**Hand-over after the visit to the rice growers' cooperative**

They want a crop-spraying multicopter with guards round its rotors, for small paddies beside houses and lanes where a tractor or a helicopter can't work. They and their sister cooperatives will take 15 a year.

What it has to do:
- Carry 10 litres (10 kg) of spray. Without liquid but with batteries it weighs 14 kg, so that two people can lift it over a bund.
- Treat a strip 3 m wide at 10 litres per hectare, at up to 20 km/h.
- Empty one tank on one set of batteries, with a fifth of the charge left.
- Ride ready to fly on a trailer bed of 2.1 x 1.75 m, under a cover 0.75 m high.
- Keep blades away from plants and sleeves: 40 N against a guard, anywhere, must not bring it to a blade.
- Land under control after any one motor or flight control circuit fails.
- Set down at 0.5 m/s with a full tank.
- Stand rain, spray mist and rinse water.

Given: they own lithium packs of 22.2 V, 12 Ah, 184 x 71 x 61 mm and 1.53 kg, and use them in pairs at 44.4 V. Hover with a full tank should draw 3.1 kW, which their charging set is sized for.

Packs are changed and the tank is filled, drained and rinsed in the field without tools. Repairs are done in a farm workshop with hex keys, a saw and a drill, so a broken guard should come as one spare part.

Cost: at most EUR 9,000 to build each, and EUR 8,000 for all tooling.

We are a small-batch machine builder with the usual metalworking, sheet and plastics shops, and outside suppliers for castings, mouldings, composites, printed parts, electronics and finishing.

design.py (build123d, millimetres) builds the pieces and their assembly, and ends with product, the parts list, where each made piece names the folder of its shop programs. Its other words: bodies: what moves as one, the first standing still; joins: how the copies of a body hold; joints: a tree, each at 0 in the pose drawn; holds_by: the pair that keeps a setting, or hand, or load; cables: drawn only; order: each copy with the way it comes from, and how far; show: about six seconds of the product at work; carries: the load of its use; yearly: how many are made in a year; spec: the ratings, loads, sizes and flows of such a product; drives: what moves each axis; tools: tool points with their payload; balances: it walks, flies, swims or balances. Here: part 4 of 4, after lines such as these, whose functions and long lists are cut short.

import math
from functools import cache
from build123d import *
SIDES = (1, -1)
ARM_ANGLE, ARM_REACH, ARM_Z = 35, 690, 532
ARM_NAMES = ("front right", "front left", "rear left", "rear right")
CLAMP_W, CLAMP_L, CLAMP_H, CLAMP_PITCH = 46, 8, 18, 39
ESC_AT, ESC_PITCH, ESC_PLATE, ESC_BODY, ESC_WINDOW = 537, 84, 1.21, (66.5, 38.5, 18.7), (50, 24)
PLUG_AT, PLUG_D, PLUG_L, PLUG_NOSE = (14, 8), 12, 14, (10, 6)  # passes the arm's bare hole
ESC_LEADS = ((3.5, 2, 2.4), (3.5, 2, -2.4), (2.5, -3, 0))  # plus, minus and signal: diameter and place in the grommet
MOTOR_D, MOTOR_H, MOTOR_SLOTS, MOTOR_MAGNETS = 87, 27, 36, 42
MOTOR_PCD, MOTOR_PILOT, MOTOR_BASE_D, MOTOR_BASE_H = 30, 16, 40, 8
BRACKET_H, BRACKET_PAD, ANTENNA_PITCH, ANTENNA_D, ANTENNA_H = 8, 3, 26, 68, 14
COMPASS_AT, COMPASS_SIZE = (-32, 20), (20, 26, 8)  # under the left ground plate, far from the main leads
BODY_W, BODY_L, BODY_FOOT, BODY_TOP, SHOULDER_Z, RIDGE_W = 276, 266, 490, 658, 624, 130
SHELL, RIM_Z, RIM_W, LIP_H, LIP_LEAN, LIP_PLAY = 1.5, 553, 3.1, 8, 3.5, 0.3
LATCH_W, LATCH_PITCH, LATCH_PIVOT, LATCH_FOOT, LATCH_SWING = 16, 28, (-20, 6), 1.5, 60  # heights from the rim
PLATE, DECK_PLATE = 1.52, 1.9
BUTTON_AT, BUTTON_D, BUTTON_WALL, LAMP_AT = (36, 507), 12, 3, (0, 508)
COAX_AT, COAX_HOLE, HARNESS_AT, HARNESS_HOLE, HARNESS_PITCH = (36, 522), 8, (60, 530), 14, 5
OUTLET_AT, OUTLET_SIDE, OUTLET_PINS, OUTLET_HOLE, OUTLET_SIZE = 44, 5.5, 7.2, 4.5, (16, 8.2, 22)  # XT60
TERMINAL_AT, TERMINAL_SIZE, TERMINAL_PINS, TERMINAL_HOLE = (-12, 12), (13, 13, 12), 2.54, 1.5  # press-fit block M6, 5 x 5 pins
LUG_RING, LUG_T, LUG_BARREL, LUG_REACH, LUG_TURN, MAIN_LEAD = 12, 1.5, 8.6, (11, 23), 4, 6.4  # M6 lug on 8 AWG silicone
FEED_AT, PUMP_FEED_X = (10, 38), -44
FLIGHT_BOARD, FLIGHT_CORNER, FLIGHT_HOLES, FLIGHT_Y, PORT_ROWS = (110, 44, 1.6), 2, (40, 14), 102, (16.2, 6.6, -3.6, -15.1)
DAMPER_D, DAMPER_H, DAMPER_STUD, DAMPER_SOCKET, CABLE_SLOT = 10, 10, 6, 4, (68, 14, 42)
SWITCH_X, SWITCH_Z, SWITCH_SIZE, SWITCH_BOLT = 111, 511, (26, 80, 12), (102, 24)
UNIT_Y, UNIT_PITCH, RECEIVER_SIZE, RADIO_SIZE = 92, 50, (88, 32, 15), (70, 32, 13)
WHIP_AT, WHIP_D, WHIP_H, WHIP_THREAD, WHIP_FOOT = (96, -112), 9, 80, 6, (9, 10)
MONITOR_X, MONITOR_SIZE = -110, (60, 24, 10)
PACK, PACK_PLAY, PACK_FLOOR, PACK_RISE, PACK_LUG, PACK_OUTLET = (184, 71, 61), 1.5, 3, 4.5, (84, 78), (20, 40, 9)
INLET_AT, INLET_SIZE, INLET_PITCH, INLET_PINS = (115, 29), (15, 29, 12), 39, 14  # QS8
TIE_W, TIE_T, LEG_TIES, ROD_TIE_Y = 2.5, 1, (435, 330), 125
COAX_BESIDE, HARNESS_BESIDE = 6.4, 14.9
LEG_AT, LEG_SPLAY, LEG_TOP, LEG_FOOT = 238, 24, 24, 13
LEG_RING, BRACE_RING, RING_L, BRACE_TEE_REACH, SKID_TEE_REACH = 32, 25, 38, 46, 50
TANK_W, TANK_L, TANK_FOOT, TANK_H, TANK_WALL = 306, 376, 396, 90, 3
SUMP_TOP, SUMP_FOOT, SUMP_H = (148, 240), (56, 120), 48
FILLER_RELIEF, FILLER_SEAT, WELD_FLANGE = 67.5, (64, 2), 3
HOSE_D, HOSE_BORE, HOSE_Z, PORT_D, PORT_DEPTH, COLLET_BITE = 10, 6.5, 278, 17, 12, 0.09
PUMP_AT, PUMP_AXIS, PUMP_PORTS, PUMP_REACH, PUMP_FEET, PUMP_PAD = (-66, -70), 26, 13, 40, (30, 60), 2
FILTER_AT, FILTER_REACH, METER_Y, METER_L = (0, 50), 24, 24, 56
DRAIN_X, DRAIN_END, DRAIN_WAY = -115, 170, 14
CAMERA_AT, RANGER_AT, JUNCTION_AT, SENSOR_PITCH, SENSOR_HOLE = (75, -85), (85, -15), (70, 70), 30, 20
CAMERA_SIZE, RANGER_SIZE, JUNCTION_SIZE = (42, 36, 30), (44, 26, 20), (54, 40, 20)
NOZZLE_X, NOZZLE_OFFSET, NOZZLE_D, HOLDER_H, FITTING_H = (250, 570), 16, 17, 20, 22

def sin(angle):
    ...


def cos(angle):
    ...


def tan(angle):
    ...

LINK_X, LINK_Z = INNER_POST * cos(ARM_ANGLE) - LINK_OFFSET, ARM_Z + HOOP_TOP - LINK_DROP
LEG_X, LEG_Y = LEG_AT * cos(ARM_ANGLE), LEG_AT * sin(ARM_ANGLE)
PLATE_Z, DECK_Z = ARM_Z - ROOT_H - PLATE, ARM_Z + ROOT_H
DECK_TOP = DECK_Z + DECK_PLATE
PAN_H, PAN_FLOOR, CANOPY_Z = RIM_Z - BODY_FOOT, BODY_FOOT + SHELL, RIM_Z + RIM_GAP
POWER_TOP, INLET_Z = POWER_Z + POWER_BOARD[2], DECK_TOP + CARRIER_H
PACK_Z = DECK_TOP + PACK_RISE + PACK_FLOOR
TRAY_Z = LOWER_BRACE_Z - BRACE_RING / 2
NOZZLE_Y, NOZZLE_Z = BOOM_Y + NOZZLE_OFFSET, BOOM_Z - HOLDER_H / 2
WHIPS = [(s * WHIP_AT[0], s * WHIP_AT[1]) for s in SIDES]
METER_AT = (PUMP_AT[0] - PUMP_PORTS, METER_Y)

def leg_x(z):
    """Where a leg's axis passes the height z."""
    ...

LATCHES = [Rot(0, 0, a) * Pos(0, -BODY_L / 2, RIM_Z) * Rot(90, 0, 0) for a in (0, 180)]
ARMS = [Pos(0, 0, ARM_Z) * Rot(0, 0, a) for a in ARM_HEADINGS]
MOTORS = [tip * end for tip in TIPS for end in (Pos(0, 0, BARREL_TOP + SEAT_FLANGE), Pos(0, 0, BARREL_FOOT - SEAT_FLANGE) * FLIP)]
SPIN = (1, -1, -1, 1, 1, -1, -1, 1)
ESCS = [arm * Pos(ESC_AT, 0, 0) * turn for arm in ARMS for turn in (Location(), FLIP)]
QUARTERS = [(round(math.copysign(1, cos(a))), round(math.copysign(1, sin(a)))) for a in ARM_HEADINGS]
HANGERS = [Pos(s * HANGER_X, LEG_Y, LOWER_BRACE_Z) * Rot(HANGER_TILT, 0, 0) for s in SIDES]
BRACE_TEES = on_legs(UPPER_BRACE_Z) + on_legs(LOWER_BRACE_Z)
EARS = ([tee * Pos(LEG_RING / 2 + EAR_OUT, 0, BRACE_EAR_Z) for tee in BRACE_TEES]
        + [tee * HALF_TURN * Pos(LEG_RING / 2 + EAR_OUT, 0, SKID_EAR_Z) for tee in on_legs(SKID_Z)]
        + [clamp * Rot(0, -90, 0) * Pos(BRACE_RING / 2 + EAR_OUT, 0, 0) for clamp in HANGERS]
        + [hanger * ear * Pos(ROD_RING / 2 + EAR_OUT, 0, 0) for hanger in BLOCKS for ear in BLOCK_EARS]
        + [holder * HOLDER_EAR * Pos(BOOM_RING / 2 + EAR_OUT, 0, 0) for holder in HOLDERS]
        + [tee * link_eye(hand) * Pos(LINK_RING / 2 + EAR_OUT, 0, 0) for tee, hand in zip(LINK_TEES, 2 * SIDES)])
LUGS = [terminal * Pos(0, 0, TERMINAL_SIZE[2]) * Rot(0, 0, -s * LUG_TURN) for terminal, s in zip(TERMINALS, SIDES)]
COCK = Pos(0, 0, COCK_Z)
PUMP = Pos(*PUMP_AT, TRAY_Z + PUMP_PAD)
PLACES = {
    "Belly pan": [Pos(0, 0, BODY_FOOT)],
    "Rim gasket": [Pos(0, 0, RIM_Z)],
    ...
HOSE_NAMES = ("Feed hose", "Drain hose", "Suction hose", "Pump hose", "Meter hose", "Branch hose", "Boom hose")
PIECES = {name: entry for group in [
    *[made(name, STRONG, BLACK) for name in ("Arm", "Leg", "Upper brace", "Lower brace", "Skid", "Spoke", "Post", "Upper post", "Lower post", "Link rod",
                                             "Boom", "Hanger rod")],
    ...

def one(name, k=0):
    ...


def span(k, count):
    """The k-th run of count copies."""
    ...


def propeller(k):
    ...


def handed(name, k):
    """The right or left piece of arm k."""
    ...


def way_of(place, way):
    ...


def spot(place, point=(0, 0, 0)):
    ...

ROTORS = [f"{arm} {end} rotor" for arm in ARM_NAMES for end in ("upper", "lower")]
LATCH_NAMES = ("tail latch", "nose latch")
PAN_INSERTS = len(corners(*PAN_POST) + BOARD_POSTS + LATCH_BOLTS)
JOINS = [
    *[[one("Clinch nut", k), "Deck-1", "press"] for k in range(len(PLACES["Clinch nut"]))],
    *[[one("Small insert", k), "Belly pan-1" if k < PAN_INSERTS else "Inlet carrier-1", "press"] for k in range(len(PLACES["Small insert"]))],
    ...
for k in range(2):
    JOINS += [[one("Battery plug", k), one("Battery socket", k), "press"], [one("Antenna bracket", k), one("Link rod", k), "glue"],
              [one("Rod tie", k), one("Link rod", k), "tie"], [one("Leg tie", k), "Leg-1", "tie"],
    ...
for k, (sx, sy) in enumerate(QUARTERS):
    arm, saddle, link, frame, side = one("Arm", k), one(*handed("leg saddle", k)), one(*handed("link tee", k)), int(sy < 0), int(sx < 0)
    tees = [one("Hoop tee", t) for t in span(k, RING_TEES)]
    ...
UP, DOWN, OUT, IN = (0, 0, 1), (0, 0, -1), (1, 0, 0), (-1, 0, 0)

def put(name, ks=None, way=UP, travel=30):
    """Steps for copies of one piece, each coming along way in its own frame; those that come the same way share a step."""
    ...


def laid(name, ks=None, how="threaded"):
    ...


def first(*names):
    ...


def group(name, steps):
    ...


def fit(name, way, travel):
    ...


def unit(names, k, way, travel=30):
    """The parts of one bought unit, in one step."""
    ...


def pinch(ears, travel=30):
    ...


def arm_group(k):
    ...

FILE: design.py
def leg_frame(f):
    """Two legs with their braces: 0 at the nose, 1 at the tail."""
    a, b = span(f, 2)
    inward = (cos(LEG_SPLAY), 0, -sin(LEG_SPLAY))
    upper = first(one("Upper brace", f)) + put("Brace tee", a, inward, 40)
    upper += [{"put": [one("Tank cradle", c)], "from": [QUARTERS[b][0], 0, 0], "travel": 360} for c in sorted(span(f, 2), reverse=bool(f))]
    lower = first(one("Lower brace", f)) + (put("Tee clip", 0, OUT, 320) if f == 0 else [])
    lower += [{"put": [one("Tray clamp", c)], "from": [s, 0, 0], "travel": 260} for c, s in zip(span(f, 2), SIDES)]
    lower += put("Hanger clamp", 0, OUT, 190) + put("Hanger clamp", 1, IN, 190) if f == 0 else []
    steps = upper + put("Brace tee", b, inward, 40) + put("Leg", a, UP, 400)
    steps += group(f"lower brace {f + 1}", lower + put("Brace tee", (a + 4, b + 4), inward, 40))
    steps += fit(f"lower brace {f + 1}", way_of(BRACE_TEES[a], DOWN), 270) + put("Leg", b, UP, 400) + put("Skid tee", (a, b), DOWN, 50)
    steps += pinch([a, b, a + 4, b + 4, a + 8, b + 8] + ([12, 13] if f == 0 else []))
    for k in (a, b):
        steps += [{"put": [one(*handed("leg saddle", k))], "from": way_of(BRACE_TEES[k], UP), "travel": 60}]
    return steps


TANK_STEPS = (first("Tank-1") + put("Filler neck") + put("Tank outlet", way=DOWN) + put("Tank boss", way=DOWN) + put("Large insert")
              + put("Strainer", travel=90) + put("Cap gasket") + put("Filler cap") + put("Vent valve") + unit(("Cock body", "Cock plug"), 0, DOWN))
TRAY_STEPS = (first("Tray-1") + put("Drain grommet") + put("Pump pad") + unit(("Pump body", "Pump rotor"), 0, UP) + put("Pump bolt")
              + put("Small nut", range(20, 24)) + [step for name in ("Camera", "Height sensor", "Junction box", "Line filter") for step in put(name)]
              + put("Pump hose", way=(0, 1, 0)) + put("Flow meter", way=(0, 1, 0)) + put("Unit screw", range(8, 18)))
BOOM_STEPS = (first("Boom-1") + [step for k, way in enumerate((OUT, IN)) for step in put("Boom block", k, way, 660) + put("Nozzle holder", k, way, 550)
                                 + put("Nozzle holder", k + 2, way, 230)]
              + [step for k in range(4) for step in unit(("Nozzle body", "Nozzle cap"), k, DOWN, 40)]
              + put("Nozzle seal") + put("Nozzle tee") + put("Nozzle elbow") + put("Hanger rod", travel=90) + put("Rod stop", way=DOWN) + pinch(range(14, 22), 8))

# The hoses are led through the frame and then pushed into a fitting at each end
GEAR_STEPS = (leg_frame(0) + put("Skid", way=UP, travel=560) + group("tail legs", leg_frame(1)) + fit("tail legs", (0, -1, 0), 290) + put("Foot", travel=60)
              + group("tank", TANK_STEPS) + fit("tank", UP, 300) + put("Tank screw")
              + group("tray", TRAY_STEPS) + fit("tray", DOWN, 320)
              + [{"put": [one("Tray bolt", b) for b in span(k, 2)], "path": [[0, 0, 40], [0, 150 * s, 0]]} for k, s in enumerate(SIDES)]
              + put("Small nut", range(24, 28)) + put("Line tee", way=(0, 1, 0), travel=60)
              + group("boom", BOOM_STEPS) + fit("boom", way_of(HANGERS[0], DOWN), 40) + [step for name in HOSE_NAMES if name != "Pump hose" for step in laid(name)])
PAN_STEPS = (first("Belly pan-1") + put("Small insert", range(PAN_INSERTS)) + put("Breather") + put("Lamp", way=DOWN) + put("Stop button")
             + put("Button nut", travel=17) + put("Harness grommet") + put("Coax grommet") + put("Arm seal", way=DOWN, travel=12) + put("Rim gasket"))
PLATE_STEPS = (first("Bottom plate-1") + [step for k in range(4) for step in
                                          group(f"root clamp {k + 1}", first(one("Root clamp", k)) + put("Dowel", span(k, 2), DOWN)) + fit(f"root clamp {k + 1}", UP, 30)]
               + put("Root bolt", range(16)) + put("Satellite receiver") + put("Unit screw", range(2)))
DECK_STEPS = (first("Deck-1") + put("Clinch nut") + put("Radio") + put("Pack monitor") + put("Unit screw", range(2, 8)) + put("Radio antenna") + put("Antenna nut"))
INLET_STEPS = (first("Inlet carrier-1") + put("Small insert", range(PAN_INSERTS, len(PLACES["Small insert"]))) + put("Battery socket") + put("Deck screw", range(6, 10))
               + put("Main switch", way=DOWN) + put("Switch screw"))
SADDLE_SETS = range(len(EARS), len(PLACES["Large nut"]))
# Each arm is clamped before the deck goes on. Every plug, lug and fuse of the power board is reached through the well, once the battery tray is off
ORDER = [
    *PAN_STEPS, *group("power board", first("Power board-1") + put("Power outlet") + put("Power terminal")), *fit("power board", UP, 80), *put("Board screw"),
    *group("bottom plate", PLATE_STEPS), *fit("bottom plate", UP, 70), *put("Pan screw"),
    *[step for k in range(4) for step in arm_group(k) + fit(f"{ARM_NAMES[k]} arm", way_of(ARMS[k], OUT), 140) + put("Lock screw", k)], *put("Root pinch screw"),
    *group("deck", DECK_STEPS), *fit("deck", UP, 120), *put("Root bolt", range(16, 32)),
    *group("inlet", INLET_STEPS), *fit("inlet", UP, 70), *put("Deck screw", (4, 5)),
    *put("Ring lug", travel=60), *put("Terminal screw", travel=60), *put("Terminal hood", travel=70), *put("Hood screw", travel=70),
    *put("Damper"), *put("Flight board"), *put("Board cover"), *put("Board weight"), *put("Damper screw"), *put("Battery tray"), *put("Deck screw", range(4)),
    *[step for k in range(2) for step in
      group(f"antenna {k + 1}", first(one("Antenna bracket", k)) + put("Ground plate", k) + put("Antenna", k) + put("Antenna screw", span(k, 2)) + put("Compass") * k)
      + [{"put": [one("Link rod", k)], "from": [0, 1, 0], "travel": 400}] + fit(f"antenna {k + 1}", UP, 40)], *pinch(range(22, len(EARS))),
    *group("landing gear", GEAR_STEPS), *fit("landing gear", DOWN, 200), *put("Saddle cap"), *put("Saddle sleeve"),
    *put("Large washer", range(len(EARS), len(PLACES["Large washer"])), travel=12), *put("Large nut", SADDLE_SETS, travel=12), *put("Saddle screw", travel=40),
    *laid("Leg tie", how="tied"), *laid("Rod tie", how="tied"),
    *put("Battery", 0, travel=100), *put("Battery", 1, travel=100), *laid("Battery strap", how="wound"), *put("Battery plug"), *put("Canopy", travel=140),
    *[{"put": [one("Latch base", k), one("Latch lever", k)], "path": [[0, -6 * s, 0], [0, 0, 150]]} for k, s in enumerate(SIDES)], *put("Latch screw")]


# ---------------------------------------------------------------- cables
RED, DARK, GREY = "red rubber", "black rubber", "grey rubber"
PORT_X, PORT_Z, FEED_Z = FLIGHT_BOARD[0] / 2, DECK_TOP + DAMPER_H + FLIGHT_BOARD[2] + 2, POWER_TOP + 6
UNDER_DECK, UNDER_PLATE = DECK_Z - 7, PAN_FLOOR + 7.5


def cable(d, finish, points, at=Location()):
    """A run through points, each corner rounded to 3.4 diameters."""
    points = [(at * Pos(p)).position for p in points]
    ways = [(b - a).normalized() for a, b in zip(points, points[1:])]
    stops = [(points[0], ways[0])]
    for corner, before, after in zip(points[1:], ways, ways[1:]):
        back = 3.4 * d * tan(before.get_angle(after) / 2)
        stops += [(corner - before * back, before), (corner + after * back, after)] if back > 0.5 else [(corner, after)]
    stops.append((points[-1], ways[-1]))
    return {"d": d, "finish": finish, "through": [["frame", [round(v, 2) for v in p], [round(v, 3) for v in way]] for p, way in stops]}


def from_port(sx, sy, row, z=None, beside=0):
    """Out of a socket of the nose (sy = 1) or the tail board, and through the deck's slot down to z."""
    y = sy * FLIGHT_Y + PORT_ROWS[row] + beside
    return [(sx * PORT_X, y, PORT_Z)] + [(sx * CABLE_SLOT[0], y, level) for level in ((PORT_Z, z) if z else ())]


def rotor_cables(m):
    """Supply and signal through the arm to the plug of one speed controller, and its three phases to the motor."""
    arm, side, (sx, sy) = ARMS[m // 2], SIDES[m % 2], QUARTERS[m // 2]
    esc_z, plug_z, plug_y = CLAMP_H + ESC_PLATE + PLUG_AT[1], POWER_TOP + OUTLET_SIZE[2] - ARM_Z, ESC_BODY[1] / 2 + PLUG_L

    def way_out(lead, y, loop):
        _, x, z = ESC_LEADS[lead]
        return [(ESC_AT + px, side * py, side * pz) for px, py, pz in ((-70, y, z), (x, y, z), (x, plug_y + loop, z),
                                                                       (PLUG_AT[0] + x, plug_y + loop, esc_z - z), (PLUG_AT[0] + x, plug_y, esc_z - z))]

    runs = [cable(ESC_LEADS[lead][0], colour, [(OUTLET_AT + pin, side * OUTLET_SIDE, plug_z), (OUTLET_AT + pin, side * OUTLET_SIDE, lane),
                                               (150, side * OUTLET_SIDE, lane), *way_out(lead, 1.8, 13 + 4 * lead)], arm)
            for lead, colour, pin, lane in ((m % 2, RED, -OUTLET_PINS / 2, 7.5), (1 - m % 2, DARK, OUTLET_PINS / 2, 3.5))]
    lane = 9 + 1.3 * side
    inside = [(30, 0, lane), (150, 0, lane), (300, side * 6, 10.5), (400, side * 9.5, 3), *way_out(2, 5.2, 13)]
    runs.append(cable(ESC_LEADS[2][0], GREY, from_port(sx, sy, 2, ARM_Z + lane, -1.3 * side * sy) + [(sx * 24, sy * 66, ARM_Z + lane)] + [spot(arm, p) for p in inside]))
    lead_z = abs(MOTORS[m].position.Z - ARM_Z) + 3.2
    return runs + [cable(3, DARK, [(ESC_BODY[0] / 2, 2 * y, esc_z), (62, 2 * y, esc_z), (90, y, lead_z), (ARM_REACH - ESC_AT - MOTOR_BASE_D / 2, y, lead_z)], ESCS[m])
                   for y in (-4, 0, 4)]


def main_cables():
    """From the packs through plugs, series link and main switch to the lugs; and the switch's button, lamp and data leads."""
    x, pin, cups, wall = INLET_AT[0], INLET_PINS / 2, INLET_Z - INLET_SIZE[2], BODY_L / 2
    inner, outer, top = INLET_AT[1] - pin, INLET_AT[1] + pin, PACK_Z + PACK[2] + 5
    runs = [cable(MAIN_LEAD, colour, [(PACK_OUTLET[0] / 2, y, top), (x, y, top), (x, y, INLET_Z + 22)])
            for colour, y in ((RED, -outer), (DARK, -inner), (RED, inner), (DARK, outer))]
    runs.append(cable(MAIN_LEAD, RED, [(x, -inner, cups), (x, -inner, cups - inner), (x, inner, cups - inner), (x, inner, cups)]))
    reach = (SWITCH_X - SWITCH_SIZE[0] / 2 - TERMINAL_AT[0]) / cos(LUG_TURN)
    for s, lug, colour in zip(SIDES, LUGS, (DARK, RED)):
        runs.append(cable(MAIN_LEAD, colour, [(x, s * outer, cups), (x, s * outer, SWITCH_Z + SWITCH_SIZE[2])]))
        runs.append(cable(MAIN_LEAD, colour, [(reach, 0, LUG_BARREL / 2), (LUG_REACH[0] + 2, 0, LUG_BARREL / 2)], lug))
        runs.append(cable(3, GREY, [(-PACK_OUTLET[0] / 2, s * inner, top), (MONITOR_X, s * inner, top), (MONITOR_X, s * inner, DECK_TOP + MONITOR_SIZE[2])]))

    def into_switch(at, y):
        return [(SWITCH_X + at, y, UNDER_PLATE), (SWITCH_X + at, -34, UNDER_PLATE), (SWITCH_X + at, -34, SWITCH_Z)]

    return runs + [cable(3, DARK, [(BUTTON_AT[0], 16 - wall, BUTTON_AT[1]), (BUTTON_AT[0], -100, BUTTON_AT[1]), *into_switch(0, -72)]),
                   cable(2, DARK, [(0, SHELL + 5 - wall, LAMP_AT[1]), (0, -100, LAMP_AT[1]), (60, -82, UNDER_PLATE), *into_switch(-6, -62)]),
                   cable(3, GREY, from_port(1, -1, 1, 522) + [(84, -120, 522), (84, -120, UNDER_PLATE), *into_switch(7, -80)]),
                   cable(3, GREY, from_port(-1, -1, 1) + [(MONITOR_X, PORT_ROWS[1] - FLIGHT_Y, PORT_Z), (MONITOR_X, -60, DECK_TOP + 5),
                                                          (MONITOR_X, -MONITOR_SIZE[0] / 2, DECK_TOP + 5)])]


def board_cables():
    """Supply, radio and receiver of each flight board, the link between the boards, the antennas and the compass."""
    tail, nose, beside, receiver_z = from_port(-1, -1, 3), from_port(-1, 1, 3), LINK_X - COAX_BESIDE, PLATE_Z + PLATE + RECEIVER_SIZE[2] / 2
    runs = [cable(3, GREY, tail + [(MONITOR_X - 10, y, z) for _, y, z in tail + nose] + nose),
            cable(2.5, GREY, from_port(-1, 1, 0, receiver_z) + [(-RECEIVER_SIZE[0] / 2, UNIT_Y + 10, receiver_z)]),
            cable(2.5, GREY, from_port(-1, -1, 0, UNDER_DECK) + [(-16, -74, UNDER_DECK), (-16, 30, UNDER_DECK), (-16, 62, receiver_z),
                                                                 (-16, UNIT_Y - RECEIVER_SIZE[1] / 2, receiver_z)])]
    for s in SIDES:
        (x, y), feed = WHIPS[s > 0], (s * FEED_AT[0], s * FEED_AT[1])
        runs.append(cable(3, RED, from_port(1, s, 3, 534) + [(feed[0], s * 84, 534), (*feed, 534), (*feed, FEED_Z)]))
        runs.append(cable(2.5, GREY, from_port(1, s, 0, UNDER_DECK) + [(RADIO_SIZE[0] / 2, s * FLIGHT_Y + 11, UNDER_DECK)]))
        runs.append(cable(2.5, DARK, [(-s * RADIO_SIZE[0] / 2, y, UNDER_DECK), (x + s * WHIP_THREAD / 2, y, UNDER_DECK)]))
        coax = [(beside, ANTENNA_D / 2 - 0.3, LINK_Z + 13), (beside, 62, LINK_Z + 13), (beside, 84, LINK_Z + 1.6), (beside, 160, LINK_Z + 1.6), (beside, 160, 562),
                (165, 147, 562), (75, 147, COAX_AT[1]), (COAX_AT[0], 147, COAX_AT[1]), (COAX_AT[0], UNIT_Y + RECEIVER_SIZE[1] / 2, COAX_AT[1])]
        runs.append(cable(3, DARK, [(s * px, py, pz) for px, py, pz in coax]))
    (hx, hz), x, y = HARNESS_AT, COMPASS_AT[0] - LINK_X, FLIGHT_Y + PORT_ROWS[1]
    return runs + [cable(3, DARK, from_port(-1, 1, 1, hz)[:2] + [
        (-hx, y, hz), (-hx, 151, hz), (-165, 151, 566), (-beside, 156, 566), (-beside, 156, LINK_Z - 1.6), (-beside, 108, LINK_Z - 1.6), (-beside, 90, LINK_Z - 9),
        (x, 74, LINK_Z - 9), (x, 52, LINK_Z + 4), (x, COMPASS_AT[1] + COMPASS_SIZE[1] / 2, LINK_Z + 4)])]


def tray_cables():
    """Supply and data down the front right leg to the junction box, and from there to each unit on the tray."""
    (hx, hz), (jx, jy), z, apart = HARNESS_AT, JUNCTION_AT, TRAY_Z + 10, HARNESS_PITCH / 2
    west, south = jx - JUNCTION_SIZE[0] / 2, jy - JUNCTION_SIZE[1] / 2

    def down_the_leg(s):
        y = LEG_Y + LEG_RING / 2 + 3
        tied = LEG_Y + HARNESS_BESIDE
        heights = [(z + rise, side) for z in LEG_TIES for rise, side in ((26, y), (10, tied), (-10, tied), (-28, y))]
        return [(hx + apart * s, y + 2 - apart * s, hz), (140, y + 2, hz - 8 + 2.2 * s), (leg_x(490) + 1.4 * s, y + 2, 490 + 1.8 * s),
                *[(leg_x(z) + 2.2 * s, side, z) for z, side in heights],
                (270 + 1.4 * s, y + 2, 282 - 2.2 * s), (230, 112, 270 - 2.2 * s), (135, jy + 4 * s, z), (jx + JUNCTION_SIZE[0] / 2, jy + 4 * s, z)]

    inlet = PUMP_AT[0] + PUMP_PORTS
    return [cable(4, DARK, [(PUMP_FEED_X, 0, FEED_Z), (PUMP_FEED_X, 0, hz), (0, 0, hz), (0, 94, hz), (hx - apart, 94, hz), *down_the_leg(-1)]),
            cable(3, DARK, from_port(1, 1, 1, hz)[:2] + [(hx + apart, FLIGHT_Y + PORT_ROWS[1], hz), *down_the_leg(1)]),
            cable(4, DARK, [(48, south, z), (48, -28, z + 2), (inlet, -28, z + 2), (inlet, PUMP_AT[1] + 23, z + 2)]),
            cable(3, DARK, [(56, south, z), (56, -36, z), (70, -52, z), (70, CAMERA_AT[1] + CAMERA_SIZE[1] / 2, z)]),
            cable(3, DARK, [(RANGER_AT[0], south, z), (RANGER_AT[0], RANGER_AT[1] + RANGER_SIZE[1] / 2, z)]),
            cable(3, GREY, [(west, jy + 6, z), (-24, jy + 6, z), (-42, METER_Y, z + 8), (METER_AT[0] + 12, METER_Y, z + 8)]),
            cable(3, GREY, [(west, FILTER_AT[1] + 5, z + 6), (FILTER_AT[0] + 10, FILTER_AT[1] + 5, z + 6)])]


product = {
    "name": "Crop-spraying multicopter with hoop guards",
    "yearly": 15,
    "pieces": PIECES,
    "bodies": {"frame": ["Belly pan-1"],
               **{rotor: [one("Motor bell", m), one(*propeller(m)), one("Propeller disc", m), *[one("Propeller screw", s) for s in span(m, 4)]]
                  for m, rotor in enumerate(ROTORS)},
               "pump": ["Pump rotor-1"], "tank cock": ["Cock plug-1"], **{name: [one("Latch lever", k)] for k, name in enumerate(LATCH_NAMES)}},
    "joins": JOINS,
    "joints": [*[{"name": rotor, "type": "hinge", "on": "frame", "moves": rotor, "at": spot(motor, (0, 0, MOTOR_H / 2)), "axis": [0, 0, spin]}
                 for rotor, motor, spin in zip(ROTORS, MOTORS, SPIN)],
               {"name": "pump", "type": "hinge", "on": "frame", "moves": "pump", "at": spot(PUMP, (20, 0, PUMP_AXIS)), "axis": [1, 0, 0]},
               {"name": "tank cock", "type": "hinge", "on": "frame", "moves": "tank cock", "at": spot(COCK), "axis": [0, 1, 0], "range": [-90, 90],
                "holds_by": ["Cock plug-1", "Cock body-1"]},
               *[{"name": name, "type": "hinge", "on": "frame", "moves": name, "at": spot(latch, (0, *LATCH_PIVOT)), "axis": way_of(latch, OUT),
                  "range": [0, LATCH_SWING], "holds_by": [one("Latch lever", k), one("Latch base", k)]} for k, (name, latch) in enumerate(zip(LATCH_NAMES, LATCHES))]],
    # 100 rpm/V gives 0.095 N m an ampere: 1.4 at 15 A, 2.4 at 25 A, and 4000 rpm under load.
    # With a full tank each rotor takes 1.1 N m at 2750 rpm to hover, and 2.0 at 3700 for 1.8 times the weight
    "drives": [*[{"joint": rotor, "by": [one("Motor stator", m), one("Motor bell", m)], "rated": 1.4, "peak": 2.4, "speed": 24000} for m, rotor in enumerate(ROTORS)],
               {"joint": "pump", "by": ["Pump body-1", "Pump rotor-1"], "rated": 0.06, "peak": 0.15, "speed": 18000}],
    "tools": [{"on": "Tank-1", "at": [0, 0, TANK_FOOT + TANK_H / 2], "payload_kg": 10}],
    "carries": [{"on": ["Tank-1"], "newtons": 100}],
    "balances": True,  # it flies
    # 44.4 V, 70 A in hover and 185 A for seconds at the motors' peak: two packs in series, QS8 plugs, 8 AWG, main switch with fuse, lugs, power board.
    #   Each rotor: XT60 outlet, 14 AWG pair in its arm, sealed plug, 60 A speed controller, three phase leads; 25 A at most. No brakes or encoders.
    #   The stop button opens the main switch, which cuts all drives and puts out the lamp; it makes the aircraft safe for filling, once the rotors stand.
    #   Turning rotors are stopped from outside the guards, by either radio; they also stop on landing and when both links are lost on the ground.
    # 5 V 1 A, twice: a fused converter on the power board for each flight board, whose lead also brings the battery voltage, divided by 18.9.
    #   That lead has a three-pin JST PH plug of 2 A at both ends; all signal sockets of the flight boards are JST GH, so it can't be swapped with them.
    #   Each board feeds a radio of its own, with its antenna, and one port of the satellite receiver, which feeds both satellite antennas.
    # Two flight buses (CAN), one from each board, run together in the link lead and in the signal lead of every speed controller: either board
    #   commands all eight rotors alone. Both end on the boards, and neither leaves body and arms. A serial wire in the link lead shares their sensors.
    # A third and fourth CAN bus, with 5 V: from the tail board to main switch (current) and pack monitor (each cell's voltage, both thermistors);
    #   from the nose board to the compass and, down the leg, to the junction box. Each ends in 120 ohms at both of its board's sockets.
    #   Low voltage or heat gives a warning, then return, then landing.
    # 44.4 V, down the leg to the junction box on two fuses: 3 A for the pump (0.6 A rated, 1.4 A at its peak), and 0.5 A for the box's 5 V converter,
    #   which feeds flow meter, empty sensor, height sensor and camera, each by a lead of its own. The box sets the pump's speed by the flow meter:
    #   2100 rpm gives the 1.06 l/min that four tips pass at 3 bar. The pump's bypass valve takes the surplus of a blocked tip.
    # A lead of several cores is one run, and the small keyed plugs at its ends are left out
    "cables": [run for m in range(len(MOTORS)) for run in rotor_cables(m)] + main_cables() + board_cables() + tray_cables(),
    "order": ORDER,
    "show": [{"move": {rotor: 360 for rotor in ROTORS}, "seconds": 2},
             {"move": {**{rotor: 2520 for rotor in ROTORS}, "pump": 1440}, "seconds": 4, "steady": True}],
    "spec": {"size": [1900, None, None], "grams": 14000, "volts": 44.4, "watts": 3100,
             "flows": [*[{"of": "water", "bar": 3, "in": [METER_AT[0], PUMP_AT[1] + PUMP_REACH, HOSE_Z], "bore": 1,
                          "out": [s * NOZZLE_X[1], NOZZLE_Y, NOZZLE_Z - 56]} for s in SIDES],
                       *[{"of": "water", "bar": 0.02, "in": [0, 0, TANK_FOOT - SUMP_H - WELD_FLANGE], "out": out, "bore": 6,
                          "open": {"tank cock": opened}, "shut": {"tank cock": 90}}
                         for out, opened in (([PUMP_AT[0] + PUMP_PORTS, PUMP_AT[1] + PUMP_REACH, HOSE_Z], 0), ([DRAIN_X, 0, DRAIN_END + 2], -90))]]},
}
